I'm back from a firm that runs front desks for offices and museums. It wants a white reception robot: a legless figure in a long dress shape that drives itself, greets visitors, turns its face to them, speaks and leads the way. It takes twenty a year, and its own technicians keep them running.

**Size**
- 1.3 to 1.6 m tall, on a floor area within a 575 mm square.
- At most 45 kg, for two people to lift into a van.

**Duty**
- Indoors on hard floors, leading at 1 m/s.
- 8 hours at an average draw of 70 W.
- Full again within 14 hours on their chargers for 25.2 V packs (29.4 V, 3 A).
- Battery changed on site without lifting the body off.
- Climbs a 1:12 ramp, stands on it without power, and crosses a 12 mm bevelled door sill.

**Visitors**
- It must notice people and furniture in its way.
- Some lobbies have open stairs. It must never go over an edge, and may drive slower there.
- After a press on the stop button, no single welded relay may keep the drives live.
- With the drives dead, staff can roll it away with less than 25 N.
- The head turns 50° to each side and, facing ahead, nods 10° up and down, at 50°/s. People will turn it by hand, and that mustn't break it.

**Arms**
- None at delivery. The shoulders are open rings that one can look through.
- Each must drive a later gesture arm of 1 kg, centre of mass 275 mm from the axis, from 25° behind to 100° ahead, at 50°/s.
- The arm's flange is 62 mm across, with a 46 mm pilot, and four M3 and a 3 mm dowel on a 54 mm circle.

We are a small robot builder with an assembly and electronics bench. Our suppliers mill, cast, turn, mould, cut gears, bend sheet and tube, print plastics, coat and paint.

The designer's answer:

**What the lobby asks of the machine**

I size the drive at the mass limit of 45 kg, or 441 N. A 1:12 ramp then pulls with 441 × 0.083 = 37 N. An arm held level asks 1 × 9.81 × 0.275 = 2.7 N m. A day takes 70 × 8 = 560 Wh. The hard part is the shape: a tall figure on a small foot, among people who push it.

**Keeping the tyres on the floor**

Two driven wheels on one axle let it turn on the spot, and four castors carry the ends. A rigid axle fails at the sill: with the front castors 12 mm up, it rises by 12 × 188 / 340 = 6.6 mm and the tyres hang free. A sprung arm for each wheel would follow the floor, but let the robot lean sideways on its springs.

So both wheels share one trailing carrier, a U of 5 mm steel that swings in two pillow blocks. It drops about 9 mm and rises about 12. Two springs press with 45 N each; at the axle that is 90 × 89 / 115 = 70 N. The wheels' own 55 N makes 125 N on the floor, and at a grip of 0.5 that holds 62 N against the ramp's 37 and some 17 of rolling drag.

The wheels are 165 mm hub motors, rated 5 N m at 180 rpm. With that drag the ramp needs 54 × 0.0825 / 2 = 2.2 N m each, and 180 rpm is 1.55 m/s. Their spring-applied brakes hold 2 × 3 / 0.0825 = 73 N.

**A tall figure on a small foot**

Weight goes low: a 5 mm steel base plate, with the 4.4 kg battery on it, 70 mm behind the axle to balance the masts and electronics ahead of it. Under the plate, between the carrier and the rear castors, two 12 mm steel plates add 3.6 kg of ballast. Without them a push of 384 × 149 / 1,125 = 51 N ahead at the shoulders would tip the robot; with them it takes 58 N. The castors stand as far out as they can swivel inside the hem.

A self-supporting shell would save a frame, but drives and wiring would then hang on bonded plastic, and the rear skirt could never come off alone. Instead, two pairs of 30 × 30 aluminium profiles carry a waist plate and a shoulder beam. The robot tips at an estimated 80 N at the shoulders in its steadiest direction. That puts 80 × 1.05 / 2 = 42 N m on the foot of each lower mast, or 20 MPa at a section modulus of about 2,100 mm³. The waist moves about 3 mm.

**A dress in sections**

Twenty sets a year are too few for moulds, and the shells have laps, wells and inward lugs that moulds dislike. I print them in PA12 powder, 4 mm thick and 7.5 at joints and laps. The skirt is some 520 × 494 × 690 mm, more than a common powder bed takes, so skirt, door and torso are sections, bonded, filled and painted.

Two prints never shrink quite alike. Each joint therefore has one round socket, and its other pegs sit in slots that point at it, longer by 0.5% of their distance. Shims of 0.5 to 4 mm on the masts suit the frame to the measured shells.

**Shoulders to look through**

A motor on the shoulder axis would be simplest, but blocks the view. The axis is a hollow hub instead, 54 mm inside and 46 at its end to suit the arm, in two 60 × 78 × 10 bearings. The bore sets their size, not the load.

A 36 mm gear motor lies below the line of sight and drives the hub through 19 and 76 teeth: 1.5 × 4 = 6 N m, about 5.5 after losses, against 2.7. Its 110 rpm becomes 165°/s, and the controller uses 60. The tooth force is 5.5 / 0.038 = 145 N. On 7 mm of full tooth width at module 1 that is about 67 MPa at the root, easy for C45 steel. The flanks see some 390 MPa under the arm's 2.7 N m; whether they need hardening has to be worked out.

**A head that people will grab**

Yaw and nod use the same worm gear motor, 0.5 N m at 30 rpm, through 25 and 75 teeth: about 1.4 N m at 60°/s. If all 2 kg of neck and head lay 60 mm off the nod axis, it would ask 1.2 N m. The worm holds the head without a brake, but a hand would break it. So each pinion sits on a tolerance ring that slips at 0.55 N m, or about 1.6 at the head. Magnetic readers on the head's own axes give the true angle after a slip.

The neck is a hollow sleeve in two 25 × 37 × 7 bearings. Four leads pass through it in a PTFE liner with a 16 mm bore.

**Stairs, stop and a dead robot**

Eight distance sensors watch the floor. Six lean 35° and look out under the hem; two look straight down outboard of the tyres. They should see an edge at least 79 mm before a front castor or tyre gets there. Braking leaves some 108 N on the tyres, so a grip of 0.35 passes 38 N. From 0.25 m/s, 40 ms of delay takes 10 mm, and 38 N of braking on 45 kg another 37. From 1 m/s it would take some 630, so floors with stairs are limited to 0.25 m/s ahead and 0.2 astern.

Two relays in series feed the drives, each with its own contact in the stop button. A separate button opens the brakes straight from the battery, so that staff can push the robot with the drives off.

A laser scanner looks out through a slot at 175 mm, and six ultrasonic sensors cover low and high. The battery is seven cells, 28 Ah: 25.2 × 28 = 706 Wh.

**Plates, turned parts and leads**

At this volume, flat parts are laser-cut and tapped: aluminium for deck, board plate, waist, beam, neck and head, zinc-plated steel for the base. Round parts are turned. Only the shoulder blocks and the neck fork need milling.

The wheel leads are tied to the carrier and again to the masts, and flex only between, near the pivot. The leads to chest and head climb between the upper masts, through edged windows.

**Building it and getting back in**

Base, ballast, wheels, battery and electronics come first, then the skirt: its front is lowered ahead of its place and pushed back over the scanner. The upper frame is built on the bench and bolted to the masts. The torso drops over it, and the shoulder cartridges go in through its side holes. Head, back panel and door close it.

One screw frees the door, which tilts out about its foot. Four strap screws then free the battery.

**Check against the brief**

- Size: met, 1,445 mm tall, about 520 × 494; with the longer neck some 1,465, with the wider foot and the contact strip 575 × 575.
- Mass: not shown yet. The pieces add up to about 42.7 kg, 3.6 of them ballast, which leaves 2.3 for leads, paint and the contact strip. These must be weighed, and any excess taken off the ballast. Handholds for the two who lift it aren't in the model yet, and must be added. The wider foot adds some 1.7 kg of base plate and skirt, which must come off the ballast.
- 1 m/s: met on floors without stairs.
- 8 hours: met, 706 / 70 = 10 hours for a new pack. The controller keeps back an hour of brake release, 2 × 7 = 14 Wh, so the pack must be replaced before it falls to 574 / 706 = 81% of its capacity.
- Charging: met with the robot switched off, 28 / 3 = 9.3 hours plus the taper at the end.
- Battery change on site: met, through the door.
- Ramp: met for drive and brakes, if grip reaches 0.42. At its foot the carrier hangs 7 mm lower, which takes 7 × 6.8 = 48 N off the tyres; the drive's pull gives back 18, and climbing asks some 40 of the 95 N left. Standing nose down, the brake force takes 37 × 51 / 115 = 16 N off the tyres, and 37 / 109 = 0.34.
- 12 mm sill: to be tested. The carrier's drop covers it, but its rise ends at 11.5 mm, so the castors may lift by 0.5 as the tyres cross; a square edge will need a run-up.
- People and furniture: missed. The sensors are still to be tested, and there is no bumper, so anything they miss gets touched. A contact strip round the skirt must open the drive relays. Its parting at the skirt's side seams and the way of its leads have to be worked out, and how hard it still hits at 1 m/s has to be measured.
- Stairs: to be tested. On paper it stops in 47 of 79 mm at a grip of 0.35, but the full 73 N takes a grip of about 0.8; a slippery floor leaves less. Below about 0.18 it would reach the edge, so the speed must be set to each floor's measured grip.
- Stop: met, either relay alone cuts the drives.
- Rolling it away: to be tested, about 17 N expected with the ballast.
- Head: met, 60° to each side, 15° up and down facing ahead, 60°/s. Beyond 15° of turn the nod is limited, so that the chin clears the shoulders.
- Head turned by hand: open. The clutch slips only a tenth above the motor's rated 0.5 N m, so the maker must state the worm gear's peak load, and the clutch's spread and wear need measuring. A hard shove against an end stop, or of the chin against a shoulder, bypasses the clutch, and is to be tested.
- Open shoulders: missed. No solid piece stands in the 46 mm view, but several leads cross it. Those to the head must turn into the neck above it, which takes a neck some 20 mm longer for their 16 mm bends; the rest must pass below. There the shoulder motors end only 2 mm short of the view, so a way round them has to be worked out.
- Arms: met, 30° behind to 120° ahead at 60°/s, 5.5 N m against 2.7. The hub's end takes the given flange.
- Greeting and speech: to be tested. Camera, microphones, display and a 5 W loudspeaker are in the model; the software has yet to be written.
- Cost: not costed.

Two weak spots come from my own choices. A forward push of 419 × 156 / 1,125 = 58 N at the shoulders tips the robot. Just after it has driven astern, with the rear castors turned inward, a push back of 419 × 138 / 1,125 = 51 N is enough, and some 35 N already lifts a castor. Filling the 575 mm square, less 10 mm a side for the contact strip, moves the castors out by 17 mm and adds only about 5 N, for a fuller skirt and 1.7 kg less ballast. It must be done all the same: 419 × 169 / 1,125 = 63 N ahead, and 419 × 147 / 1,125 = 55 N in the worst direction, over a front castor and a tyre. Skirt, scanner slot and hem screws have to be laid out anew for it, with the floor sensors moved out as far as the castors. A push test then decides whether the figure must also come down towards 1.3 m. And the shoulders have no brakes, so an arm sinks when power goes. A relay on the joint board therefore shorts each shoulder motor while the drives are dead, to slow it.

The wider foot, the contact strip, the clear view and the handholds are missed as yet, and the model that follows doesn't have them. I hold back its release for all four.

design.py (build123d, millimetres) builds the pieces and their assembly, and ends with product, the parts list, where each made piece names the folder of its shop programs. Its other words: bodies: what moves as one, the first standing still; joins: how the copies of a body hold; joints: a tree, each at 0 in the pose drawn; stops: copies that meet at the end of a range; couples: gears, screws, belts and cables; rolls: how it runs on the floor; springs: their two ends; cables: drawn only; order: each copy with the way it comes from, and how far; show: about six seconds of the product at work; along: threaded on before the wire is fixed; yearly: how many are made in a year; spec: the ratings, loads, sizes and flows of such a product; drives: what moves each axis; tools: tool points with their payload. Part 1 of 5:

FILE: design.py
import math
from bisect import bisect
from functools import cache

from build123d import *
from build123d.topology import SkipClean

# The robot faces -x and its left side is -y. Frame

UP, DOWN = (Align.CENTER, Align.CENTER, Align.MIN), (Align.CENTER, Align.CENTER, Align.MAX)
CUT = Mode.SUBTRACT
SIDES = (-1, 1)  # left, right
CLEAR = {3: 3.4, 4: 4.5, 5: 5.5, 6: 6.6, 8: 9}  # clearance hole of a screw
PITCH = {3: 0.5, 4: 0.7, 5: 0.8, 6: 1, 8: 1.25}
SUNK = {3: 6.7, 4: 9}  # countersunk head
LEAD_IN, BREAK = 0.5, 0.3  # chamfers

# ---- Outer form of skirt and torso. Rows: height, front, back, half width, bluntness of the back
BODY_ROWS = [
    (72, -266, 254, 244, 0.18), (150, -267, 251, 247, 0.18), (250, -267, 235, 247, 0.18), (350, -264, 208, 241, 0.18),
    (450, -258, 168, 229, 0.17), (550, -248, 120, 210, 0.17), (650, -235, 69, 184, 0.17), (725, -223, 36, 161, 0.16),
    (800, -209, 17, 139, 0.14), (875, -192, 23, 125, 0.10), (950, -170, 63, 125, 0.06), (1020, -144, 109, 147, 0.11),
    (1075, -118, 131, 176, 0.22), (1125, -83, 140, 199, 0.11), (1165, -47, 137, 191, -0.09), (1192, -4, 124, 145, -0.12),
    (1207, 30, 99, 102, 0), (1212, 52, 74, 70, 0)]
HEM_Z, HEM_INSET, CREASE_Z, WAIST_Z, TOP_Z = 38, 13, BODY_ROWS[0][0], 725, BODY_ROWS[-1][0]
WALL, THICK = 4, 7.5  # shell, and shell at laps and bonded joints
SEAM, LAP, LAP_PLAY, BORDER = 0.8, 8, 0.4, 12  # gap between shells; ledge under a cover, play above it, thick border beside it
SKIRT_SPLIT, TORSO_SPLIT = 400, 1000  # bonded and filled joints, here and in the middle of skirt and door, so that the sections fit the printer
PEG_D, PEG_L, PEG_PLAY = 3, 3, 0.3  # pegs that locate the sections
PEG_DRIFT = 0.005  # sections shrink unlike: a peg's slot is longer than wide by this share of its distance from the joint's round socket

# ---- Skirt
DOOR_EDGE = [(-33, 692), (-31, 625), (-21, 560), (-4, 497), (24, 432), (57, 386), (87, 361), (122, 341), (156, 329), (200, 319), (270, 315)]
SIDE_SEAM = [(-2, 0), (-2, 120), (-2, 230), (2, 290), (21, 335), (57, 386), (80, 416)]
TONGUE_Z = (84, 285)  # the rear skirt laps under the front one between these heights
SLOT_Z, SLOT_H, SLOT_LIP = 175, 26, 10  # scanner slot
SLOT_BACK = [(-140, 0), (-70, 185), (-12, 262)]  # its back wall is a V in plan, which passes ahead of the wheel arches
HEM_BOSS_D, HEM_BOSS_Z, HEM_SEAT_Z, HEM_BORE = 14, 24, 60, 8.5
FRONT_BOSSES = [(x, s * y) for x, y in ((-66, 207), (-114, 184), (-148, 160)) for s in SIDES]
REAR_BOSSES = [(x, s * y) for x, y in ((72, 203), (120, 180), (224, 28)) for s in SIDES]
LUG_D, LUG_H = 14, 10  # lugs on both sides of the waist plate
SKIRT_LUGS = [(x, s * y) for x, y in ((-95, 135), (-185, 75), (-12, 115)) for s in SIDES]
TORSO_LUGS, LUG_PEG = [(x, s * y) for x, y in ((-50, 138), (-140, 118)) for s in SIDES], (6, 5)  # their pegs stand in the plate: diameter, length
SONAR_HOLE, SONAR_PITCH, SONAR_SIZE, SONAR_DEPTH, SONAR_SCREWS = 10.6, 24, (28, 40), 10, 18
SONAR_DISH = (9, 3)  # dished mouth of each hole: radius and depth of the ball
FRONT_SONARS, REAR_SONARS = [(118, 163), (560, 48)], [(160, 135)]  # height, y
SOCKET_AT, SOCKET_WELL, SOCKET_DEPTH, SOCKET_FLOOR = (121, -213), 28, 10, 2
WELL_D, WELL_DEPTH, WELL_FLOOR = 18.6, 7, 3  # wells of the cover screws
DOOR_WELL_Z, PANEL_WELL_Z, PANEL_SEAT_X = 671, 1028, 100
GRIP = (50, 7, 2.5)  # shallow recess over the door
DOOR_WELL_DEPTH, HOOK_W, HOOK_REACH = 19, 24, 11  # behind the skin the door's well opens downward, so that a finger hooks in it
DOOR_TOP_SEAM, DOOR_REBATE = 2.6, 3.2  # with this seam and a rebate behind its top edge, the door tilts out about its foot
PAD_D, PAD_DEPTH = 12, 6.5  # pads on which the covers bear
DOOR_MAGNETS, PANEL_MAGNETS, PANEL_SCREWS = (339, 110), (830, 108), (1034, 123)  # height, y
VENT_COLUMNS = [(0, 34, 4), (-42.5, 17, 3), (42.5, 17, 3), (-71.5, 6, 2), (71.5, 6, 2)]  # y, length between the two end holes, vents
VENT_H, VENT_DEPTH, VENT_PITCH, DOOR_VENT_Z, PANEL_VENT_Z = 8, 1.5, 16, 618, 969
VENT_HOLE, VENT_SLOT_H, VENT_BRIDGE = 2.5, 6, 3.5  # each vent is a round-ended recess with a hole at each end, and in all but the shortest between them a slot that stops VENT_BRIDGE short of each
DOOR_VENT_RISE = 7  # the rows curve up toward their ends
FAN_DEPTH, SPEAKER_DEPTH = 14, 14  # below the outer face

# ---- Torso
PANEL_EDGE = [(160, 1061), (110, 1059), (86, 1052), (63, 1036), (40, 1013), (12, 978), (-7, 942), (-23, 900), (-35, 840), (-36, 792)]
BELLY_ARCH = [(101, 720), (83, 781), (63, 847), (42, 902), (26, 942), (14, 966), (0, 975)]  # y, z of the seam line on the belly
AXIS_X, SHOULDER_Z, SHOULDER_Y, SHOULDER_HOLE = 38, 1125, 174, 101
CHEST_LUGS = [(AXIS_X, s * 92) for s in SIDES]  # screwed to the beam from below, through the back panel's opening
DISH_R, DISH_Z, NECK_HOLE = 400, 1204, 79
STOP_AT, POWER_AT = (760, 0), (761, -121)  # height, y of the buttons
RELEASE_AT = (761, 146, -1)  # the brake release lies sunk in the right flank, under the hand that pushes the robot
STOP_WELL, POWER_WELL = (22.6, 4, 3), (18.6, 2.5, 4)  # diameter, depth, thickness of the floor
RING_OD, RING_ID, RING_H, RING_WALL, RING_COLLAR, RING_PLAY = 105, 63, 13, 3, 46, 0.7

# ---- Head. Rows: lower end x, z, upper end x, z, half width, bluntness of the top
FACE_ROWS = [(-59, 1210, -34, 1428, 72, 0.30), (-55, 1206, -12, 1438, 84, 0.26), (-49, 1204, 20, 1444, 94, 0.22), (-40, 1204, 58, 1443, 99, 0.16)]
SKULL_ROWS = [FACE_ROWS[-1], (3, 1211, 102, 1429, 94, 0.12), (48, 1219, 136, 1402, 81, 0.08), (90, 1237, 152, 1366, 61, 0.05),
              (120, 1266, 153, 1336, 36, 0.02), (138, 1291, 148, 1312, 11, 0)]
HEAD_FULL, HEAD_ROOM, HEAD_LIP, LIP_L = 0.15, 0.968, (0.962, 0.94), 5  # fullness of the sections; room and lip as shares of the outer form
EAR_OUTER = [(26, 1341), (33, 1360), (52, 1371), (84, 1377), (114, 1377), (133, 1367), (132, 1343), (118, 1312), (88, 1288), (51, 1267), (12, 1244)]
EAR_INNER = [(12, 1244), (49, 1270), (84, 1292), (112, 1317), (125, 1345), (123, 1363), (105, 1369), (75, 1367), (45, 1359), (26, 1341)]
EAR_RISE = 1.017
NAPE_D, NAPE_BACK, NAPE_BLEND = 64, 9, 18  # the skull blends into the neck at the nape; ahead the blend runs out, so that the head can nod
CROWN_SEAM, CROWN_SEAM_FLOOR = [(18, 1358), (33, 1371), (55, 1379), (85, 1384), (120, 1386), (165, 1386)], 0.993  # over the ears and round the back
WINDOW_Z, WINDOW_H, WINDOW_HALF, WINDOW_DEPTH, WINDOW_FLOOR, VISOR_T = 1310, 177, 57, 14, 3, 2
PITCH_Z, SKULL_HOLE, NOD, TURN = 1232, 80.4, 15, 60
HEAD_PLATE_X, HEAD_PLATE_T = 23, 3
FACE_POSTS = [(s * y, z) for y, z in ((49, 1315), (44, 1370)) for s in SIDES]  # y, z
SKULL_POSTS = [(s * y, z) for y, z in ((72, 1290), (72, 1340)) for s in SIDES]
POST_D, POST_SEAT = 10, 5
DISPLAY_V, DISPLAY_SIZE, DISPLAY_VIEW, DISPLAY_SCREWS = -4, (74, 130, 5), (64, 114), (82, 60)
CAMERA_V, CAMERA_SIZE, CAMERA_SCREWS, MIC_PITCH = 73, (60, 14), 52, 32
MODULE_BOSS = 4

# ---- Base
BASE_Z, BASE_T, BASE_INSET = 70, 5, 9
FLOOR_Z = BASE_Z + BASE_T
BALLAST_X, BALLAST_SIZE, BALLAST_T, BALLAST_PITCH = 73, (74, 264), 12, (58, 208)  # two plates under the base plate, clear of the carrier and of the rear castors as they swivel
CASTORS = [(x, s * y) for x, y in ((-175, 70), (165, 102)) for s in SIDES]  # as far out as they can swivel with 5 to spare inside the hem
CASTOR_TURN = 45  # their plates stand cornerwise, so that the screws miss scanner bracket and battery tray
CASTOR_D, CASTOR_W, CASTOR_PLATE, CASTOR_PITCH, CASTOR_T, CASTOR_TRAIL, CASTOR_HUB, CASTOR_RACE = 50, 20, 60, 48, 2, 23, 25, 40
WHEEL_D, WHEEL_W, TRACK, HUB_FACE_Y = 165, 45, 340, 138  # 6.5 inch hub motor
HUB_PCD, HUB_PILOT, HUB_RIM, HUB_BRAKE = 36, 20, 128, 76  # its face: four M6 and a pilot
WHEEL_CUT, CARRIER_CUT, LEAD_CUT = (182, 54), (-52, 44, 122), (-14, 14, 104)  # length, width; the others from x, to x, from y
LEAD_WINDOW, LEAD_WINDOW_SIZE = (-85, 92), (26, 22)  # a hub motor's leads run down to the carrier, along it, and up through the base plate near its pivot
ARCH_WALL, ARCH_RISE, ARCH_ROUND, ARCH_BLISTER = 2.5, 16, 14, 27  # wheel arch: wall, height of its centre, radius of its outer edge, height over the motor's leads
ARCH_SCREWS, ARCH_EAR = [(s * 100, 160) for s in SIDES], (14, 5)  # width, thickness
ARCH_BOSSES, ARCH_BOSS = [(s * 25, 100) for s in SIDES], (9, 10)  # for the cable ties: x and height; diameter and length
ARCH_RELIEF = (8, 1.5)  # in its foot, over the tip of a pillow block screw
# Both wheels are on one trailing carrier: they follow a sill or a ramp, and the robot can't lean sideways on the springs
CARRIER_Z, CARRIER_T, CARRIER_WEB, CARRIER_LOBE, CARRIER_FILLET = 26, 5, 72, 26, 3
PIVOT_X, PIVOT_D, PIVOT_THREAD, ARM_TOP, ARM_BOTTOM, ARM_NOSE, NOSE_TOP = -115, 12, 14, 12.5, 11, 50, 15.3  # the arms are measured from the pivot
PILLOW_Y, PILLOW_H, PILLOW_FOOT, PILLOW_PITCH, PILLOW_COLLAR = 122, 19, (71, 16, 5), 56, (20, 7)  # KP001
PIVOT_Z = BASE_Z - PILLOW_H
# The springs press with 45 N each, so the tyres carry three tenths of the weight and the castors the rest. At 6.8 N/mm at the axle they are stiff enough to right the robot when it rocks
SPRING_WIRE, SPRING_OD, SPRING_COILS, SPRING_FREE = 2, 18, 7, 47
SPRING_SEATS, SPRING_Z = [(-26, s * 70) for s in SIDES], CARRIER_Z + CARRIER_T
DECK_Z, DECK_T = 196, 6
DECK_OUTLINE = [(-185, 72), (-150, 104), (-60, 104)]  # its right half
SCANNER_X, SCANNER_Z, SCANNER_D, SCANNER_H, SCANNER_SCREWS = -185, 143, 76, 41, 36
SCANNER_HAT = dict(inside=80, height=SCANNER_Z - FLOOR_Z, foot=24, width=56, t=2)
SCANNER_FEET = (110, 36)
# Six cliff sensors lean on wedges and look out under the hem, at the floor beyond the skirt: x, y, heading. Two look straight down outboard of the tyres
CLIFF_WEDGES = {"nose": (-202, 0, 180), "left front": (-152, -100, -138), "right front": (-152, 100, 138),
                "left rear": (130, -145, -52), "right rear": (130, 145, 52), "tail": (189, 0, 0)}
CLIFF_SIDES, CLIFF_TILT = {"left side": (0, -213), "right side": (0, 213)}, 35
CLIFF_SIZE, CLIFF_SCREWS, CLIFF_WINDOW = (14, 34, 2), 27, 10
WEDGE_H, WEDGE_FOOT, WEDGE_TAIL, WEDGE_SCREW_X, WEDGE_WINDOW, WEDGE_HOOD = 13, 4, -17, -12, 16, 21  # its hood covers the hole in the base plate
BATTERY_X, BATTERY_SIZE, PAD_T, TOP_PAD, SIDE_PAD = 70, (170, 180, 85), 3, (150, 36), (70, 20)  # foam of 4, which takes a pack that is 2 over size
TRAY_T, TRAY_H = 1.5, 25
STRAP_HAT = dict(inside=BATTERY_SIZE[1] + 2 * PAD_T, height=BATTERY_SIZE[2] + PAD_T + TRAY_T, foot=24, width=40, t=TRAY_T)
STRAP_FEET = (212, 20)

# ---- Frame
MAST, MAST_Y, LOWER_MAST_X, UPPER_MAST_X = 30, 55, -85, -45  # profile 30 x 30, slot 8
MAST_LIP, MAST_CORE, MAST_THREAD = 2.1, 6.8, 23
SHIM_T = 2  # a shim on each mast is picked from 0.5 to 4 thick, to suit the measured heights of skirt and torso
MAST_SLOT = [(15, 4.1), (15 - MAST_LIP, 4.1), (15 - MAST_LIP, 8.3), (10.2, 8.3), (6, 4.1)]  # half a slot, from its mouth
MAST_HOLLOW = [(10.2, 10.2), (13.4, 10.2), (13.4, 13.4), (10.2, 13.4)]
BRACKET, BRACKET_T, BRACKET_HOLE = 28, 4, 18
WAIST_T, WAIST_INSET = 6, 6
WAIST_LOW, WAIST_TOP = WAIST_Z - WAIST_T / 2, WAIST_Z + WAIST_T / 2
WAIST_WINDOWS, WINDOW_CORNER = [(-32, 46, 72), (-150, 80, 110)], 10  # x, length, width: for the cables, and for air
GROMMET_WALL, GROMMET_LEG = 1, 3.5
TIE_SIZES = {6: ((7.6, 1.6), (11.8, 12.8, 7.6), 6.4, 2.2), 4: ((3.6, 1.2), (6.4, 8.8, 4.6), 4.4, 1.8)}  # by the screw of their eye: strap, head, hole, thickness of the eye
TIE_KINDS = {"Cable tie": (6, 11), "Bundle tie": (4, 9.5), "Lead tie": (4, 6.5)}  # screw, diameter of the bundle
UPPER_TIE_Z, LOWER_TIE_Z, RACK_TIE_Y, RACK_TIES_Z = 850, 140, 78, {"low": 236, "middle": 414, "high": 600}
WEB_TIE, FLOOR_TIES = (-44, 88, 14), {"nose": (-152, -8, -90), "tail": (194, 62, 180)}  # x, y and turn of the eye
BEAM_Z, BEAM_T, BEAM_X, BEAM_W, BEAM_WINDOW, BEAM_EAR = 1046, 6, (-62, 92), 164, (14, 104, 72), 16
BEAM_TOP = BEAM_Z + BEAM_T
CATCH_T, CATCH_W, CATCH_LEGS, CATCH_SCREWS = 3, 30, (28, 28), [(80, -8), (80, 8)]  # bracket for the back panel's screw
CLINCH_SHANK, CLINCH_BODY = (8.7, 0.9), (11, 4)  # its M6 clinch nut: diameter, height
RACK_GAP, RACK_T, RACK_W, RACK_Z, RACK_SCREWS_Z = 10, 4, 170, (225, 640), (236, 629)  # plate that carries the electronics
RACK_X = LOWER_MAST_X + MAST / 2 + RACK_GAP

# ---- Electrics. Boards and units: place on the rack (y, z), size, pitch of the screws
VOLTS = 25.2  # seven lithium-ion cells
BOARD_T, BOARD_CORNER, STANDOFF_H = 1.6, 3, 8
BOARDS = {"Power board": ((0, 294), (160, 96), (110, 86)), "Joint board": ((0, 576), (110, 80), (100, 70)), "Amplifier": ((46, 376), (50, 40), (42, 32))}
UNITS = {"Converter": ((-38, 376), (76, 60, 24), (66, 46)), "Computer": ((0, 470), (150, 96, 38), (140, 72))}
DRIVER_X, DRIVER_SIZE, DRIVER_PITCH, UNIT_FLANGE = -143, (140, 80, 30), (130, 60), 3
POWER_PLUGS = {"battery": (-68, -28), "charger": (-72, -2), "wheels": (68, -28), "joints": (68, 22), "converter": (-70, 32), "power": (-42, 42), "stop": (-28, 42),
               "link": (-13, 42), "left cliff": (0, 42), "right cliff": (15, 42), "left brake": (29, 42), "right brake": (42, 42), "release": (68, 42)}
JOINT_PLUGS = {"right shoulder": (-33, 31), "yaw": (-11, 31), "pitch": (11, 31), "left shoulder": (33, 31), "left home": (-47, 18), "right home": (47, 18),
               "left sonars": (-47, -4), "right sonars": (47, -4), "yaw angle": (-47, -19), "pitch angle": (47, -19),
               "supply": (34, -29), "computer": (-14, -31), "fan": (-34, -31)}
FAN_SIZE, FAN_T, FAN_PITCH = 60, 25, 50
SPEAKER_W, SPEAKER_PITCH, SPEAKER_DEEP, SPEAKER_FLANGE = 66, 53, 33, 0.8
BARREL, BUTTON = 16, (18, 12, 15, 26)  # of all three buttons; a push button's head, cap, thread length and depth
BUTTON_HEAD, BUTTON_TRAVEL, BUTTON_TABS = 2, 2.5, 7
STOP_HEAD, STOP_COLLAR, STOP_STEM, STOP_RISE, STOP_TRAVEL = (24, 8), (20, 3), 13, 17, 4  # the mushroom stands 13 proud of the skin, for a palm
STOP_THREAD, STOP_DEEP, STOP_TABS = 9.5, 28, (8.8, 13.3, 6)  # pitch across and along, length
SOCKET_THREAD, SOCKET_L = 16, 11.5
MAGNET_D, MAGNET_T, MAGNET_HOLE = 8, 3, 8.1
INSERT_HOLE = {3: 4, 4: 5, 6: 7}
WASHER_D, WASHER_T = 18, 1.6

# ---- Shoulder drive. Heights run along its axis from the middle of the robot; steps are diameter, from, to
MODULE, BACKLASH, TIGHT = 1, 0.08, 0.02  # TIGHT: interference of a bearing's seat
SHOULDER_TEETH, SHOULDER_PINION_TEETH, SWING = 76, 19, (-30, 120)
TOOTH_LEAD = 1  # chamfer on the ends of the teeth, which slide into mesh
BLOCK_Z, BLOCK_T, BLOCK_W, BLOCK_TOP, BLOCK_FLOOR, BLOCK_CORNER = 60, 22, 104, 48, 6, 4
BLOCK_BOTTOM = SHOULDER_Z - BEAM_TOP
BLOCK_POCKET, BLOCK_BORE, MOTOR_POCKET, MOTOR_ANGLE = 82, 69, 38, 245
BLOCK_FEET, BLOCK_FEET_Z, BLOCK_EARS = 88, 14, 72  # screws from the beam, and from the neck plate
PLUG_NOTCH = (11, 35, -42, 7)  # from x, to x, up to y, corner: the way to the other motor's socket
RELIEF_W, RELIEF_ARC, OVERRUN = 6, (0, SWING[1] - SWING[0]), 3  # the stop pin runs in it; so many degrees past each end its flank meets a flat wall
SHOULDER_CENTRES = MODULE * (SHOULDER_TEETH + SHOULDER_PINION_TEETH) / 2
MOTOR_D, MOTOR_GEAR, MOTOR_CAN, MOTOR_ENCODER, MOTOR_BOSS, MOTOR_PCD, MOTOR_SHAFT = 36, 39.5, 57, 14, 22, 28, 8
THIN_BEARING, BEARING_Z = (60, 78, 10), (82, 146)
HOUSING_Z, HOUSING_OD, HOUSING_PCD, HOUSING_ANGLES = 79.5, 85, 92, (30, 150, 210, 330)
DOWEL_D, DOWEL_L, DOWEL_DEPTH, DOWEL_DRILL, DOWEL_ANGLE = 3, 10, 6, 6.6, 65  # clocks the housing on its block
HOUSING_OUT = [(BLOCK_POCKET - 0.05, 0, 2.5), (98, 2.5, 7.5), (HOUSING_OD, 7.5, 76.5)]
HOUSING_IN = [(THIN_BEARING[1] - TIGHT, 0, 12.5), (74, 12.5, 66.5), (THIN_BEARING[1] - TIGHT, 66.5, 76.5)]
O_RING, O_RING_GROOVE = (80, 3), (80.6, 60, 64)  # bore, cord; the collar of the shoulder ring squeezes it by 17%
HUB_Z, HUB_END, ARM_PCD = 60.5, 164, 54  # an arm's flange of 62 goes through the ring onto its end: pilot 46, four M3 and a dowel
ARM_CENTRE = (215, 275)  # centre of mass of such an arm: out from the middle of the robot, and below the axis
HUB_OUT, HUB_IN = [(THIN_BEARING[0] + TIGHT, 0, 95.5), (66, 95.5, HUB_END - HUB_Z)], [(54, 0, 91), (46, 91, HUB_END - HUB_Z)]
HUB_RELIEF, HUB_RAMP = (59.7, 32, 85), 1  # between the two bearings
GEAR_OUT, GEAR_IN = [(67, 0, 9.5), (MODULE * (SHOULDER_TEETH + 2), 9.5, 18.5), (65.5, 18.5, 21.3)], [(THIN_BEARING[0] + 0.05, 0, 21.3)]
GEAR_SCREW_Z, GEAR_SCREWS, STOP_PIN_Z, STOP_PIN_D, STOP_PIN_L = 4.7, (60, 180, 300), 3.9, 3, 10
STOP_PIN_TIP = HUB_IN[0][0] / 2 + STOP_PIN_L
PINION_OUT, PINION_IN, PINION_SCREW_Z = [(16, 3, 10), (MODULE * (SHOULDER_PINION_TEETH + 2), 10, 19)], [(MOTOR_SHAFT + 0.02, 3, 19)], 7
SENSOR_R, SENSOR_Z, SENSOR_L, SENSOR_PITCH = 37.5, 5, 22, 0.5  # set by its thread to 0.5 from the stop pin

# ---- Neck. Heights run from the underside of the neck plate
NECK_Z, NECK_T, NECK_X, NECK_W = SHOULDER_Z + BLOCK_TOP, 3, (-44, 64), 160
NECK_TEETH, NECK_PINION_TEETH, YAW_MOTOR_XY = 75, 25, (48, -14)
NECK_CENTRES = MODULE * (NECK_TEETH + NECK_PINION_TEETH) / 2
WORM_BOX, WORM_END, WORM_MOTOR, WORM_SHAFT, WORM_OUT = (46, 32, 25), 14.5, (24.4, 31, 8), 6, 14
WORM_HOLES, PINION_HOLE = [(x, s * 9) for x in (-25, 8) for s in SIDES], 15.5
CLUTCH, CLUTCH_WAVES = (10, 12, 5), 12  # tolerance ring between each pinion and its hub; it slips at 0.55 N m, when a hand turns or stops the head
PINION_HUB_OUT, PINION_HUB_IN, NECK_PINION_SCREW_Z = [(14, 1, 8), (CLUTCH[0], 8, WORM_OUT)], [(WORM_SHAFT + 0.02, 1, WORM_OUT)], 5.7
NECK_PINION_OUT, NECK_PINION_IN = [(MODULE * (NECK_PINION_TEETH + 2), 8, WORM_OUT)], [(CLUTCH[1], 8, WORM_OUT)]
YAW_MAGNET, PITCH_MAGNET = (32, 25, 4), (16, 10, 5)  # a ring magnet on each axis and a reader beside it give the true angle, also at power-up and after a slip
READER_SIZE, READER_SCREWS, READER_GAP = (10, 23, 7), 16, 1.3
YAW_BEARING, YAW_BEARING_Z, YAW_PCD = (25, 28.8, 37, 7), (-16, -4.5), 48  # 6805
YAW_HOUSING_OUT = [(56, -16, 0), (41, 0, 2.5)]
YAW_SEAT_PLAY = 0.02  # the upper seat is H7: its bearing comes on the sleeve, and slides in with no force on the balls
YAW_HOUSING_IN = [(YAW_BEARING[2] - TIGHT, -16, -9), (34, -9, -4.5), (YAW_BEARING[2] + YAW_SEAT_PLAY, -4.5, 2.5)]
LINER_OD, LINER_BORE, LINER_Z = 18, 16, -21  # the liner is pressed down onto a lip, which stands back from its bore
SLEEVE_OUT = [(YAW_BEARING[0] + TIGHT / 2, -22, 2.5), (28.5, 2.5, 14), (67.6, 14, 24), (20.96, 24, 26)]
SLEEVE_IN = [(LINER_BORE + 0.5, -22, LINER_Z), (LINER_OD - 0.05, LINER_Z, 26)]
CLIP_GROOVE, CLIP_T = (23.9, -17.3, -16), 1.2  # DIN 471, 25 x 1.2
YAW_MAGNET_SEAT = (YAW_MAGNET[1] - 0.1, SLEEVE_OUT[0][1], CLIP_GROOVE[1])  # the brittle ring slides on, with room for its glue
YAW_GEAR_OUT, YAW_GEAR_IN = [(MODULE * (NECK_TEETH + 2), 8, 14)], [(28.6, 8, 14)]
YAW_STOP_R, YAW_STOP_L, YAW_SLOT_W = 30, 20, 3.6  # the stop pins run in arc slots
PITCH_STOP_R, PITCH_STOP_L, PITCH_SLOT_W = 21.5, 12, 4.4
COLLAR_OD, COLLAR_ID, COLLAR_Z, COLLAR_SCREW_Z = 76, 68, (14.5, 71), 19
FORK_Z, FORK_L, FORK_IN, FORK_OUT, FORK_BASE, FORK_FILLET, FORK_PLATE, FORK_RECESS = 24, 30, 11, 17, 10, 4, 4, (21, 2.3)
FORK_AXIS = PITCH_Z - NECK_Z - FORK_Z
FORK_CHEEK, FORK_SHOULDER, FORK_H = FORK_AXIS + 13, FORK_AXIS + 27, FORK_AXIS + NECK_CENTRES + 30
FORK_SCREWS = [(a * 11, b * 14) for a in SIDES for b in SIDES]
PITCH_BEARING, PITCH_FLANGE = (8, 10.6, 16, 5), (18, 1)  # F688
ARM_Y, ARM_T, SECTOR_T, SECTOR_ANGLE, ARM_HUB = 25.5, 6, 6, 26, 8
ARM_FRONT = AXIS_X - HEAD_PLATE_X - HEAD_PLATE_T
ARM_OUTLINE = [(0, ARM_HUB), (40, ARM_HUB), (60, ARM_FRONT), (112, ARM_FRONT), (112, -3), (60, -ARM_HUB), (0, -ARM_HUB)]  # up, ahead
ARM_SCREWS, SECTOR_SCREWS = (76, 102), (13, 30)
PITCH_SEAT, PIN_D = PITCH_BEARING[2] - 0.015, PITCH_BEARING[0] - 0.02  # N7 and f7: the pin slides through both seated bearings with no force on the balls
PIN_OUT = [(PIN_D, 0, ARM_Y + FORK_OUT + PITCH_FLANGE[1]), (PITCH_MAGNET[1] - 0.05, ARM_Y + FORK_OUT + PITCH_FLANGE[1], 2 * ARM_Y)]
HEAD_PLATE = [(20, 1366), (20, 1300), (35, 1300), (35, 1282), (79, 1282), (79, 1348), (52, 1384)]  # y, z of its right half


# ================================================================ Curves and forms
def sin(degrees):
    return math.sin(math.radians(degrees))


def cos(degrees):
    return math.cos(math.radians(degrees))


def polar(r, degrees):
    return r * cos(degrees), r * sin(degrees)


def rod(d, z0, z1, mode=Mode.ADD):
    """A cylinder from z0 to z1 at each of the current places."""
    with Locations((0, 0, min(z0, z1))):
        Cylinder(d / 2, abs(z1 - z0), align=UP, mode=mode)


def slab(length, width, z0, z1, at=(0, 0), mode=Mode.ADD):
    """A block from z0 to z1 at each of the current places."""
    with Locations((*at, min(z0, z1))):
        Box(length, width, abs(z1 - z0), align=UP, mode=mode)


def sunk_hole(size, depth, mode=CUT):
    """A countersunk clearance hole, down from each of the current places."""
    with Locations((0, 0, 1)):
        Cone(CLEAR[size] / 2, SUNK[size] / 2 + 1, SUNK[size] / 2 + 1 - CLEAR[size] / 2, align=DOWN, mode=mode)
    rod(CLEAR[size], 0, -depth, mode)


def faired(rows, count):
    """Rows at even steps on a fair curve through the given ones."""
    steps = [math.dist(a, b) for a, b in zip(rows, rows[1:])]
    rates = [[(v - u) / h for u, v in zip(a, b)] for a, b, h in zip(rows, rows[1:], steps)]
    slopes = [[(p * k + q * h) / (h + k) for p, q in zip(a, b)] for a, b, h, k in zip(rates, rates[1:], steps, steps[1:])]
    slopes = [[2 * r - s for r, s in zip(rates[0], slopes[0])], *slopes, [2 * r - s for r, s in zip(rates[-1], slopes[-1])]]
    out = []
    for i in range(count):
        s, k = i * sum(steps) / (count - 1), 0
        while k < len(steps) - 1 and s > steps[k]:
            s, k = s - steps[k], k + 1
        t, h = s / steps[k], steps[k]
        out.append(tuple((1 + 2 * t) * (1 - t) ** 2 * a + t * (1 - t) ** 2 * h * p + t * t * (3 - 2 * t) * b + t * t * (t - 1) * h * q
                         for a, b, p, q in zip(rows[k], rows[k + 1], slopes[k], slopes[k + 1])))
    return out


BODY_TABLE = faired(BODY_ROWS, 400)
BODY_LEVELS = [r[0] for r in BODY_TABLE]


def body_row(z, depth=0):
    """Front, back, half width and bluntness at a height, so deep under the outer face."""
    if depth:
        near = [(body_row(z + depth * sin(a)), depth * cos(a)) for a in range(-88, 89, 4)]
        return max(r[0] + e for r, e in near), min(r[1] - e for r, e in near), min(r[2] - e for r, e in near), body_row(z)[3]
    k = min(max(bisect(BODY_LEVELS, z), 1), len(BODY_TABLE) - 1)
    a, b = BODY_TABLE[k - 1], BODY_TABLE[k]
    return [u + (v - u) * (z - a[0]) / (b[0] - a[0]) for u, v in zip(a[1:], b[1:])]


def egg_point(low, high, half, blunt, angle, full=0.0):
    """Along and across an egg-shaped outline from low to high; angle 0 is the blunt end."""
    return low + (high - low) * (1 + cos(angle) + blunt * sin(angle) ** 2) / 2, half * sin(angle) * (1 + full * cos(angle) ** 2)


def egg(a, b, half, blunt, full=0.0):
    """The egg-shaped outline from the point a to the point b, half wide to each side."""
    spots = [egg_point(0, 1, half, blunt, angle, full) for angle in range(54, 414, 18)]
    points = [Vector(a) + (Vector(b) - Vector(a)) * along + Vector(0, across, 0) for along, across in spots]
    return Wire([Edge.make_spline(points, periodic=True, parameters=list(range(len(points) + 1)))])


def egg_of_arcs(*row, full=0.0):
    """The same outline as a flat face bounded by arcs, for the laser."""
    points = [egg_point(*row, 10 * k, full) for k in range(37)]
    return Face(Wire([Edge.make_three_point_arc(*points[k:k + 3]) for k in range(0, 36, 2)]))


def body_outline(z, depth, inset=0, level=None):
    front, back, half, blunt = body_row(z, depth)
    return egg((front + inset, 0, level or z), (back - inset, 0, level or z), half - inset, blunt)


@cache
def skirt_form(depth):
    """All that lies deeper than depth under the skirt's outer face."""
    hem = Solid.make_loft([body_outline(CREASE_Z, depth, HEM_INSET, HEM_Z), body_outline(CREASE_Z, depth)], ruled=True)
    top = WAIST_Z - SEAM / 2
    return hem + Solid.make_loft([body_outline(CREASE_Z + (top - CREASE_Z) * k / 11, depth) for k in range(12)])


@cache
def torso_form(depth):
    """All that lies deeper than depth under the torso's outer face."""
    low, first = WAIST_Z + SEAM / 2, bisect(BODY_LEVELS, WAIST_Z)
    levels = [low, *(BODY_LEVELS[first + (len(BODY_LEVELS) - 1 - first) * k // 19] for k in range(1, 20))]
    return Solid.make_loft([body_outline(z - depth * ((z - low) / (TOP_Z - low)) ** 12, depth) for z in levels])


def skin_at(z, y, way=1):
    """The place on the back (way 1) or the front (-1) of the body: z points out of it, y up along it."""
    def x(z, y):
        row = body_row(z)
        return egg_point(*row, 90 - way * (90 - math.degrees(math.asin(y / row[2]))))[0]
    out = Vector(1, (x(z, y - 1) - x(z, y + 1)) / 2, (x(z - 2, y) - x(z + 2, y)) / 4) * way
    return Plane((x(z, y), y, z), Vector(0, 0, 1).cross(out), out).location


def both_sides(z, y, way=1):
    return [skin_at(z, s * y, way) for s in SIDES]


def beside(points, gap):
    """A line that runs gap to the right of the given one."""
    ways = [(Vector(points[min(k + 1, len(points) - 1)]) - Vector(points[max(k - 1, 0)])).normalized() for k in range(len(points))]
    return [(p[0] + way.Y * gap, p[1] - way.X * gap) for p, way in zip(points, ways)]


@cache
def door_zone(gap, lower=0):
    """The door's outline seen from the side, grown by gap and with its top so much lower, right through the body."""
    edge, top = beside(DOOR_EDGE, gap), DOOR_EDGE[0][1] + gap - lower
    edge[0] = (edge[0][0], top)
    with BuildPart() as zone:
        with BuildSketch(Plane.XZ) as outline:
            with BuildLine():
                Spline(edge)
                Polyline(edge[-1], (edge[-1][0], top), edge[0])
            make_face()
            fillet(outline.vertices().sort_by(Axis.X)[0], 12 + gap)
        extrude(amount=300, both=True)
    return zone.part


@cache
def rear_zone(gap):
    """All behind the skirt's side seam, grown by gap."""
    edge = beside(SIDE_SEAM, -gap)
    with BuildPart() as zone:
        with BuildSketch(Plane.XZ):
            with BuildLine():
                Spline(edge)
                Polyline(edge[-1], (300, edge[-1][1]), (300, edge[0][1]), edge[0])
            make_face()
        extrude(amount=290, both=True)
    return zone.part


@cache
def panel_zone(gap):
    """The back panel's outline seen from the side, grown by gap."""
    edge, bottom = beside(PANEL_EDGE, gap), PANEL_EDGE[-1][1] - gap
    edge[-1] = (edge[-1][0], bottom)
    with BuildPart() as zone:
        with BuildSketch(Plane.XZ) as outline:
            with BuildLine():
                Spline(edge)
                Polyline(edge[-1], (edge[0][0], bottom), edge[0])
            make_face()
            fillet(outline.vertices().sort_by(Axis.X)[0], 12 + gap)
        extrude(amount=300, both=True)
    return zone.part


def box_between(low, high):
    return Solid.make_box(*(b - a for a, b in zip(low, high)), Plane(low))


# ================================================================ Places on the shells
FRONT_SONAR_AT = [at for z, y in FRONT_SONARS for at in both_sides(z, y, -1)]
REAR_SONAR_AT = [at for z, y in REAR_SONARS for at in both_sides(z, y)]
DOOR_WELL, DOOR_VENTS, PANEL_VENTS = skin_at(DOOR_WELL_Z, 0), skin_at(DOOR_VENT_Z, 0), skin_at(PANEL_VENT_Z, 0)
PANEL_WELL = Plane((PANEL_SEAT_X + WELL_FLOOR + WELL_DEPTH, 0, PANEL_WELL_Z), (0, 1, 0), (1, 0, 0)).location
SOCKET = skin_at(*SOCKET_AT)
BUTTON_WELLS = [(skin_at(*STOP_AT), *STOP_WELL), (skin_at(*POWER_AT), *POWER_WELL), (skin_at(*RELEASE_AT), *POWER_WELL)]
SHOULDERS = [Plane((AXIS_X, 0, SHOULDER_Z), (-s, 0, 0), (0, s, 0)).location for s in SIDES]  # z points outward, y up


def upright_pegs(z, angles):
    """Pegs that hang from a level joint."""
    return [Pos(*egg_point(*body_row(z - PEG_L / 2, THICK / 2), angle), z) * Rot(180, 0, 0) for angle in angles]


def cross_pegs(levels, way):
    """Pegs that point to the right from the joint in the middle of the front (way -1) or the back (1)."""
    return [Pos(body_row(z, THICK / 2)[way > 0], 0, z) * Rot(-90, 0, 0) for z in levels]


def peg_sockets(pegs, datum):
    """The sockets of a bonded joint: a round one for its datum peg, and for the others slots that point at it."""
    with BuildPart() as sockets:
        for at in pegs:
            toward = (at.inverse() * datum).position
            with BuildSketch(Plane(at).offset(-LEAD_IN)):
                if at is datum:
                    Circle((PEG_D + PEG_PLAY) / 2)
                else:
                    SlotCenterToCenter(round(PEG_DRIFT * toward.length, 1), PEG_D + PEG_PLAY, rotation=math.degrees(math.atan2(toward.Y, toward.X)))
            extrude(amount=PEG_L + LEAD_IN + PEG_PLAY)
    return list(sockets.solids())


def section(shell, pegs=(), sockets=(), added=(), cut=()):
    """A section of a shell with the pegs and sockets of its bonded joints."""
    added = [*added, *(at * Solid.make_cylinder(PEG_D / 2, PEG_L + LEAD_IN, Plane.XY.offset(-LEAD_IN)) for at in pegs)]
    cut = [*cut, *sockets]
    with BuildPart() as part, SkipClean():
        add(shell, clean=False)
        if added:
            add(added, clean=False)
        if cut:
            add(cut, mode=CUT, clean=False)
    return part.part


def between(low, high):
    return box_between((-300, -300, low), (300, 300, high))


LEFT_HALF = box_between((-300, -300, 0), (300, 0, WAIST_Z))


def lugs(points, z0, z1, form, reach=50):
    """Round-ended lugs that reach from the wall to the points."""
    front, back = body_row(z1)[:2]
    with BuildPart() as part:
        with BuildSketch(Plane.XY.offset(z0)):
            for x, y in points:
                way = Vector(x - (front + back) / 2, y).normalized()
                SlotCenterPoint(Vector(x, y) + way * reach / 2, (x, y), LUG_D)
        extrude(amount=z1 - z0)
        add(form(WALL / 2), mode=Mode.INTERSECT)
    return part.part


def catch_lugs(places):
    """Lugs that reach from a ledge, which lies toward +y of each place, to under the pads of a cover."""
    with BuildPart() as part:
        with Locations(*places):
            rod(PAD_D + 2, -PAD_DEPTH, -PAD_DEPTH - 7)
            slab(PAD_D + 2, 20, -PAD_DEPTH, -PAD_DEPTH - 7, (0, 10))
    return part.part


def vents(at, form, rise=0):
    """The recesses of a group of vents, and the openings in their floors."""
    rows = [((y, (1.5 - k) * VENT_PITCH + rise * (y / VENT_COLUMNS[-1][0]) ** 2), length) for y, length, count in VENT_COLUMNS for k in range(count)]
    with BuildPart() as recesses:
        with BuildSketch(Plane(at).offset(5)):
            for middle, length in rows:
                with Locations(middle):
                    SlotCenterToCenter(length, VENT_H)
        extrude(amount=-45)
        add(form(VENT_DEPTH), mode=CUT)
    with BuildPart() as openings:
        with BuildSketch(Plane(at).offset(5)):
            for middle, length in rows:
                with Locations(middle):
                    with GridLocations(length, 0, 2, 1):
                        Circle(VENT_HOLE / 2)
                    if length > 2 * VENT_BRIDGE:
                        RectangleRounded(length - 2 * VENT_BRIDGE, VENT_SLOT_H, 1)
        extrude(amount=-45)
    return recesses.part, openings.part


# ================================================================ Skirt
def slot_pocket(grow):
    """The scanner slot: a V in plan, round at its back."""
    (apex, *wall), height = [(x + 1.1 * grow, y) for x, y in SLOT_BACK], SLOT_H + 2 * grow
    with BuildPart() as pocket:
        with BuildSketch(Plane.XY.offset(SLOT_Z - height / 2)):
            Polygon(apex, *mirrored([*wall, (-320, wall[-1][1])]), align=None)
        extrude(amount=height)
        fillet([e for e in pocket.edges().filter_by(Plane.XY) if e.center().X > apex[0]], height / 2 - 0.5)
    return pocket.part


def skirt_fittings(bosses, sonars):
    """What stands on a skirt shell, and what is cut from it: hem bosses and seats of the range sensors."""
    with BuildPart() as added:
        add(lugs(bosses, HEM_Z + WALL, BASE_Z - 1, skirt_form))
        with Locations(*bosses):
            rod(HEM_BOSS_D + 1, HEM_BOSS_Z, BASE_Z)
        with Locations(*sonars):
            slab(*SONAR_SIZE, -WALL / 2, -SONAR_DEPTH)
    with BuildPart() as holes:
        with Locations(*bosses):
            rod(HEM_BORE, 0, HEM_SEAT_Z)
            rod(CLEAR[4], HEM_SEAT_Z, BASE_Z + 1)
        with Locations(*sonars):
            with GridLocations(0, SONAR_PITCH, 1, 2):
                rod(SONAR_HOLE, 2, -SONAR_DEPTH - 1)
                with Locations((0, 0, SONAR_DISH[0] - SONAR_DISH[1])):
                    Sphere(SONAR_DISH[0])
            with GridLocations(SONAR_SCREWS, 0, 2, 1):
                rod(1.7, -SONAR_DEPTH + 6, -SONAR_DEPTH - 1)
    return added.part, holes.part


@cache
def front_skirt():
    """Its left half."""
    with BuildPart() as skin:
        add(skirt_form(0))
        add(slot_pocket(0), mode=CUT)
        rim = skin.faces().sort_by(SortBy.AREA)[-1].edges()
        fillet([e for e in rim if abs(e.center().Z - SLOT_Z) < SLOT_H and e.bounding_box().size.Z < 2 * SLOT_H], SLOT_LIP)
    joints = [box_between((-300, -BORDER / 2, 0), (-100, BORDER / 2, WAIST_LOW - 3)),
              box_between((-300, -280, SKIRT_SPLIT - BORDER / 2), (100, 280, SKIRT_SPLIT + BORDER / 2)),
              box_between((-300, -280, SLOT_Z - SLOT_H), (SIDE_SEAM[0][0] - LAP - 2, 280, SLOT_Z + SLOT_H))]
    added, holes = skirt_fittings(FRONT_BOSSES[::2], FRONT_SONAR_AT[::2])
    with BuildPart() as recesses:
        with BuildSketch(Plane.XY.offset(SLOT_Z - SLOT_H)):  # room for the scanner
            SlotCenterPoint((SCANNER_X + 50, 0), (SCANNER_X, 0), SCANNER_D + 6)
        extrude(amount=1.5 * SLOT_H - 1)
        with Locations(*SKIRT_LUGS[::2]):
            rod(INSERT_HOLE[4], WAIST_LOW + 1, WAIST_LOW - LUG_H - 1)
        with Locations(skin_at(DOOR_EDGE[0][1], 0)):
            slab(GRIP[0], 2 * GRIP[1], 2, -GRIP[2])
    with BuildPart() as shell, SkipClean():
        add((skin.part & LEFT_HALF) - rear_zone(SEAM / 2) - door_zone(-LAP), clean=False)
        add(door_zone(SEAM / 2) - skirt_form(WALL + LAP_PLAY), mode=CUT, clean=False)
        add(skirt_form(THICK) - slot_pocket(WALL), mode=CUT, clean=False)
        add(skirt_form(WALL) - door_zone(BORDER) - joints, mode=CUT, clean=False)
        add([added, lugs(SKIRT_LUGS[::2], WAIST_LOW - LUG_H, WAIST_LOW, skirt_form)], clean=False)
        add([holes, recesses.part], mode=CUT, clean=False)
        return shell.part & between(0, SKIRT_SPLIT), shell.part & between(SKIRT_SPLIT, WAIST_Z)


FRONT_PEGS = cross_pegs((100, 250, 360), -1), cross_pegs((440, 570, 690), -1)
SKIRT_PEGS = {s: upright_pegs(SKIRT_SPLIT, (s * 100, s * 135, s * 165)) for s in SIDES}
FRONT_DATUMS = FRONT_PEGS[0][-1], FRONT_PEGS[1][0]  # next to the level joint, so that its left and right faces lie flush
SKIRT_DATUM = SKIRT_PEGS[-1][-1]  # one for both sides, since the upper sections go on as a bonded pair


def make_front_skirt_lower_left():
    return section(front_skirt()[0], FRONT_PEGS[0], peg_sockets(SKIRT_PEGS[-1], SKIRT_DATUM))


def make_front_skirt_lower_right():
    return section(front_skirt()[0].mirror(Plane.XZ), sockets=peg_sockets(FRONT_PEGS[0], FRONT_DATUMS[0]) + peg_sockets(SKIRT_PEGS[1], SKIRT_DATUM))


def make_front_skirt_upper_left():
    with BuildPart() as tab:  # takes the door's screw
        with Locations(DOOR_WELL):
            seat = -DOOR_WELL_DEPTH - WELL_FLOOR
            slab(36, 48, seat, seat - 12, (-6, 14))
            slab(23, 20, -6, seat - 12, (-12.5, 28))
            rod(INSERT_HOLE[6], 0, seat - 13, CUT)
    return section(front_skirt()[1], FRONT_PEGS[1] + SKIRT_PEGS[-1], added=[tab.part])


def make_front_skirt_upper_right():
    return section(front_skirt()[1].mirror(Plane.XZ), SKIRT_PEGS[1], peg_sockets(FRONT_PEGS[1], FRONT_DATUMS[1]))

@cache
def rear_skirt():
    """Its left half."""
    seam_x, magnet = SIDE_SEAM[0][0], both_sides(*DOOR_MAGNETS)[0]
    tongue = box_between((seam_x - LAP, -280, TONGUE_Z[0]), (seam_x + BORDER, -100, TONGUE_Z[1]))
    joint = box_between((100, -BORDER / 2, 0), (300, BORDER / 2, SKIRT_SPLIT))
    added, holes = skirt_fittings(REAR_BOSSES[::2], REAR_SONAR_AT[::2])
    with BuildPart() as pocket:
        with Locations(magnet):
            rod(MAGNET_HOLE, -PAD_DEPTH + 1, -PAD_DEPTH - MAGNET_T)
    with BuildPart() as shell, SkipClean():
        add((skirt_form(0) & rear_zone(-SEAM / 2) & LEFT_HALF) - door_zone(-LAP), clean=False)
        add(door_zone(SEAM / 2) - skirt_form(WALL + LAP_PLAY), mode=CUT, clean=False)
        add(skirt_form(WALL + LAP_PLAY) & tongue, clean=False)
        add(skirt_form(THICK), mode=CUT, clean=False)
        add(skirt_form(WALL) - door_zone(BORDER) - [tongue, joint], mode=CUT, clean=False)
        add([added, catch_lugs([magnet * Rot(0, 0, 180)])], clean=False)
        add([holes, pocket.part], mode=CUT, clean=False)
    return shell.part


REAR_PEGS = cross_pegs((100, 200, 295), 1)


def make_rear_skirt_left():
    with BuildPart() as boss:
        with Locations(SOCKET):
            rod(SOCKET_WELL + 6, -WALL / 2, -SOCKET_DEPTH - SOCKET_FLOOR)
    with BuildPart() as well:
        with Locations(SOCKET):
            rod(SOCKET_WELL, 2, -SOCKET_DEPTH)
            rod(SOCKET_THREAD + 0.2, 0, -20)  # GX16 panel socket
    return section(rear_skirt(), REAR_PEGS, added=[boss.part], cut=[well.part])


def make_rear_skirt_right():
    return section(rear_skirt().mirror(Plane.XZ), sockets=peg_sockets(REAR_PEGS, REAR_PEGS[1]))


def cover_fittings(well, depth, magnets):
    """What stands on a cover, and what is cut from it: the well of its screw and the pads of its magnets."""
    with BuildPart() as added:
        with Locations(well):
            rod(WELL_D + 2 * WELL_FLOOR, -WALL / 2, -depth - WELL_FLOOR)
        with Locations(*both_sides(*magnets)):
            rod(PAD_D, -WALL / 2, -PAD_DEPTH)
    with BuildPart() as holes:
        with Locations(well):
            rod(WELL_D, 15, -depth)
            rod(CLEAR[6], 0, -depth - WELL_FLOOR - 1)
        with Locations(*both_sides(*magnets)):
            rod(MAGNET_HOLE, -PAD_DEPTH + MAGNET_T, -PAD_DEPTH - 1)
    return added.part, holes.part


def finger_hook(grow, z0, z1):
    """The room behind the skin under the door's well, grown by its wall."""
    with BuildPart() as hook:
        with BuildSketch(Plane(DOOR_WELL).offset(z0)), Locations((0, -HOOK_REACH / 2 - 1)):
            RectangleRounded(HOOK_W + 2 * grow, WELL_D + HOOK_REACH - 2 + 2 * grow, 9 + grow)
        extrude(amount=z1 - z0)
    return hook.part


@cache
def door():
    """Its left half."""
    joint = door_zone(-LAP - 2) & box_between((0, -BORDER / 2, 0), (300, BORDER / 2, WAIST_Z))
    added, holes = cover_fittings(DOOR_WELL, DOOR_WELL_DEPTH, DOOR_MAGNETS)
    rebate = skirt_form(WALL / 2) & between(DOOR_EDGE[0][1] + SEAM / 2 - DOOR_TOP_SEAM - DOOR_REBATE, WAIST_LOW)
    recesses, openings = vents(DOOR_VENTS, skirt_form, DOOR_VENT_RISE)
    with BuildPart() as fan_bosses:
        with Locations(DOOR_VENTS), GridLocations(FAN_PITCH, FAN_PITCH, 2, 2):
            rod(9, -3, -FAN_DEPTH)
            rod(2.7, -FAN_DEPTH + 8.5, -FAN_DEPTH, CUT)
    with BuildPart() as shell, SkipClean():
        add(skirt_form(0) & door_zone(-SEAM / 2, DOOR_TOP_SEAM - SEAM), clean=False)
        add(skirt_form(THICK), mode=CUT, clean=False)
        add(skirt_form(WALL) - joint, mode=CUT, clean=False)
        add(rebate, mode=CUT, clean=False)
        add([added + finger_hook(WELL_FLOOR, -3, -DOOR_WELL_DEPTH - 1), fan_bosses.part], clean=False)
        add([holes + finger_hook(0, -WALL - 0.5, 2 - DOOR_WELL_DEPTH), openings], mode=CUT, clean=False)
        add(recesses, mode=CUT, clean=False)
        return shell.part & LEFT_HALF


DOOR_PEGS = cross_pegs((350, 460, 570), 1)


def make_door_left():
    return section(door(), DOOR_PEGS)


def make_door_right():
    return section(door().mirror(Plane.XZ), sockets=peg_sockets(DOOR_PEGS, DOOR_PEGS[1]))


# ================================================================ Torso
def torso_limits(depth):
    """The dish round the neck and the flats under the shoulder rings, so deep."""
    with BuildPart() as limits:
        with BuildSketch(Plane.XZ):
            with Locations((AXIS_X, DISH_Z + DISH_R)):
                Circle(DISH_R + depth)
            with Locations((AXIS_X, DISH_Z - 20)):
                Rectangle(150, 60, align=(Align.MIN, Align.MIN), mode=Mode.INTERSECT)
        revolve(axis=Axis((AXIS_X, 0, 0), (0, 0, 1)))
        with Locations(*SHOULDERS):
            slab(220, 220, SHOULDER_Y - depth, SHOULDER_Y + 50)
    return limits.part


def seam_line(points, plane):
    """A strip as wide as a seam along a curve."""
    inner, outer = beside(points, -SEAM / 2), beside(points, SEAM / 2)
    with BuildSketch(plane) as strip:
        with BuildLine():
            Spline(inner)
            Spline(outer)
            Line(inner[0], outer[0])
            Line(inner[-1], outer[-1])
        make_face()
    return strip.sketch


def belly_line():
    arch = seam_line(BELLY_ARCH + [(-y, z) for y, z in BELLY_ARCH[-2::-1]], Plane.YZ.offset(-250))
    with BuildPart() as line:
        extrude(arch, amount=130, dir=(1, 0, 0))
        add(torso_form(SEAM), mode=CUT)
    return line.part


@cache
def torso():
    joint = box_between((-200, -200, TORSO_SPLIT - BORDER / 2), (200, 200, TORSO_SPLIT + BORDER / 2))
    with BuildPart() as seats:
        for at, d, depth, floor in BUTTON_WELLS:
            with Locations(at):
                rod(d + 7, -3, -depth - floor)
    with BuildPart() as feet:
        with Locations(*[(x, y, WAIST_TOP) for x, y in TORSO_LUGS]):
            rod(LUG_PEG[0], 1, -LUG_PEG[1])
        chamfer(feet.edges().group_by(Axis.Z)[0], 1)
        add(lugs(TORSO_LUGS, WAIST_TOP, WAIST_TOP + LUG_H, torso_form))
    with BuildPart() as holes:
        for at, d, depth, _ in BUTTON_WELLS:
            with Locations(at):
                rod(d, 3, -depth)
                rod(BARREL + 0.2, 0, -10)
        with Locations(*SHOULDERS):
            rod(SHOULDER_HOLE, SHOULDER_Y - WALL - 0.5, SHOULDER_Y + 1)
        with Locations((AXIS_X, 0)):
            rod(NECK_HOLE, DISH_Z - 22, TOP_Z)
        with Locations(*CHEST_LUGS):
            rod(INSERT_HOLE[4], BEAM_TOP - 1, BEAM_TOP + LUG_H + 1)
        with Locations(*both_sides(*PANEL_MAGNETS)):
            rod(PAD_D + 2, 0, -PAD_DEPTH)
            rod(MAGNET_HOLE, -PAD_DEPTH + 1, -PAD_DEPTH - MAGNET_T)
        with Locations(*both_sides(*PANEL_SCREWS)):
            rod(PAD_D + 2, 0, -PAD_DEPTH)
            rod(INSERT_HOLE[3], -PAD_DEPTH, -PAD_DEPTH - 8)
    catches = [at * Rot(0, 0, -90 * s) for s, at in zip(SIDES, both_sides(*PANEL_MAGNETS))] + both_sides(*PANEL_SCREWS)
    with BuildPart() as shell, SkipClean():
        add(torso_form(0) - torso_limits(0) - panel_zone(-LAP), clean=False)
        add([belly_line(), panel_zone(SEAM / 2) - torso_form(WALL + LAP_PLAY)], mode=CUT, clean=False)
        add(torso_form(THICK) & between(0, PANEL_EDGE[0][1] + 2 * BORDER), mode=CUT, clean=False)
        add(torso_form(WALL) - torso_limits(WALL) - panel_zone(BORDER) - joint, mode=CUT, clean=False)
        add([seats.part, feet.part, catch_lugs(catches)], clean=False)
        add(lugs(CHEST_LUGS, BEAM_TOP, BEAM_TOP + LUG_H, torso_form, 90), clean=False)
        add(holes.part, mode=CUT, clean=False)
        return shell.part & between(0, TORSO_SPLIT), shell.part & between(TORSO_SPLIT, TOP_Z + 1)


TORSO_PEGS = upright_pegs(TORSO_SPLIT, (100, 150, 210, 260))


def make_torso_lower():
    return section(torso()[0], sockets=peg_sockets(TORSO_PEGS, TORSO_PEGS[1]))


def make_torso_upper():
    return section(torso()[1], TORSO_PEGS)


def make_back_panel():
    added, holes = cover_fittings(PANEL_WELL, WELL_DEPTH, PANEL_MAGNETS)
    recesses, openings = vents(PANEL_VENTS, torso_form)
    with BuildPart() as bosses:
        with Locations(PANEL_VENTS), GridLocations(SPEAKER_PITCH, SPEAKER_PITCH, 2, 2):
            rod(7, -4.5, -SPEAKER_DEPTH)
        with Locations(*both_sides(*PANEL_SCREWS)):
            rod(PAD_D - 4, -WALL / 2, -PAD_DEPTH)
    with BuildPart() as pilots:
        with Locations(PANEL_VENTS), GridLocations(SPEAKER_PITCH, SPEAKER_PITCH, 2, 2):
            rod(2.3, -SPEAKER_DEPTH + 7, -SPEAKER_DEPTH - 1)
        with Locations(*both_sides(*PANEL_SCREWS)), Locations((0, 0, -LEAD_IN)):
            sunk_hole(3, PAD_DEPTH, Mode.ADD)
    with BuildPart() as panel, SkipClean():
        add(torso_form(0) & panel_zone(-SEAM / 2), clean=False)
        add(torso_form(WALL), mode=CUT, clean=False)
        add([added & torso_form(WALL / 2), bosses.part], clean=False)
        add([holes, pilots.part, openings], mode=CUT, clean=False)
        add(recesses, mode=CUT, clean=False)
    return panel.part


def make_shoulder_ring():
    """Its back lies on z = 0. It is pushed over the O-ring of the housing, and pulls off again."""
    outer, inner, hub_gap = RING_OD / 2, RING_ID / 2, HUB_END + 1 - SHOULDER_Y
    spigot, roof = SHOULDER_HOLE / 2 - RING_PLAY, RING_H - WALL - 0.5
    with BuildPart() as ring:
        with BuildSketch(Plane.XZ) as profile:
            Polygon((inner, hub_gap), (inner + RING_WALL, hub_gap), (inner + RING_WALL, roof - 3.5), (inner + 2 * RING_WALL, roof), (spigot - RING_WALL, roof),
                    (spigot - RING_WALL, -WALL - 1), (spigot - LEAD_IN, -WALL - 1), (spigot, -WALL), (spigot, 0), (outer, 0), (outer, RING_H), (inner, RING_H), align=None)
            fillet(profile.vertices().group_by(Axis.Y)[-1].sort_by(Axis.X)[-1], 10)
            fillet(profile.vertices().group_by(Axis.Y)[-1].sort_by(Axis.X)[0], 8)
            bore, end = HOUSING_OD / 2 + 0.3, roof - RING_COLLAR  # collar that steadies the torso on the housing
            Polygon((bore, roof), (bore, end + 3), (bore + 1, end), (bore + 2.2, end), (bore + 2.2, roof), align=None)
        revolve(axis=Axis.Z)
    return ring.part


# ================================================================ Head
CREASE_LOW, CREASE_HIGH = Vector(FACE_ROWS[-1][0], 0, FACE_ROWS[-1][1]), Vector(FACE_ROWS[-1][2], 0, FACE_ROWS[-1][3])
CREASE = Plane((CREASE_LOW + CREASE_HIGH) / 2, (0, 1, 0), Vector(0, 1, 0).cross(CREASE_HIGH - CREASE_LOW))  # z points into the skull
FACE_LEAN = (FACE_ROWS[0][2] - FACE_ROWS[0][0]) / (FACE_ROWS[0][3] - FACE_ROWS[0][1])
WINDOW = Plane((FACE_ROWS[0][0] + FACE_LEAN * (WINDOW_Z - FACE_ROWS[0][1]), 0, WINDOW_Z), (0, -1, 0), (-1, 0, FACE_LEAN))  # z points ahead, y up
MODULE_DEPTH = WINDOW_DEPTH + WINDOW_FLOOR + MODULE_BOSS


def head_form(rows, count, share=1.0):
    """A part of the head's outer form, scaled about the middle of the crease."""
    def point(x, z):
        return CREASE.origin + (Vector(x, 0, z) - CREASE.origin) * share
    return Solid.make_loft([egg(point(a, b), point(c, d), w * share, blunt, HEAD_FULL) for a, b, c, d, w, blunt in faired(rows, count)])


def face_form(share=1.0):
    return head_form(FACE_ROWS, 6, share)


def skull_form(share=1.0):
    return head_form(SKULL_ROWS, 12, share)


def window_outline(grow):
    return egg_of_arcs(-WINDOW_H / 2 - grow, WINDOW_H / 2 + grow, WINDOW_HALF + grow, FACE_ROWS[0][5], full=HEAD_FULL).rotate(Axis.Z, 90)
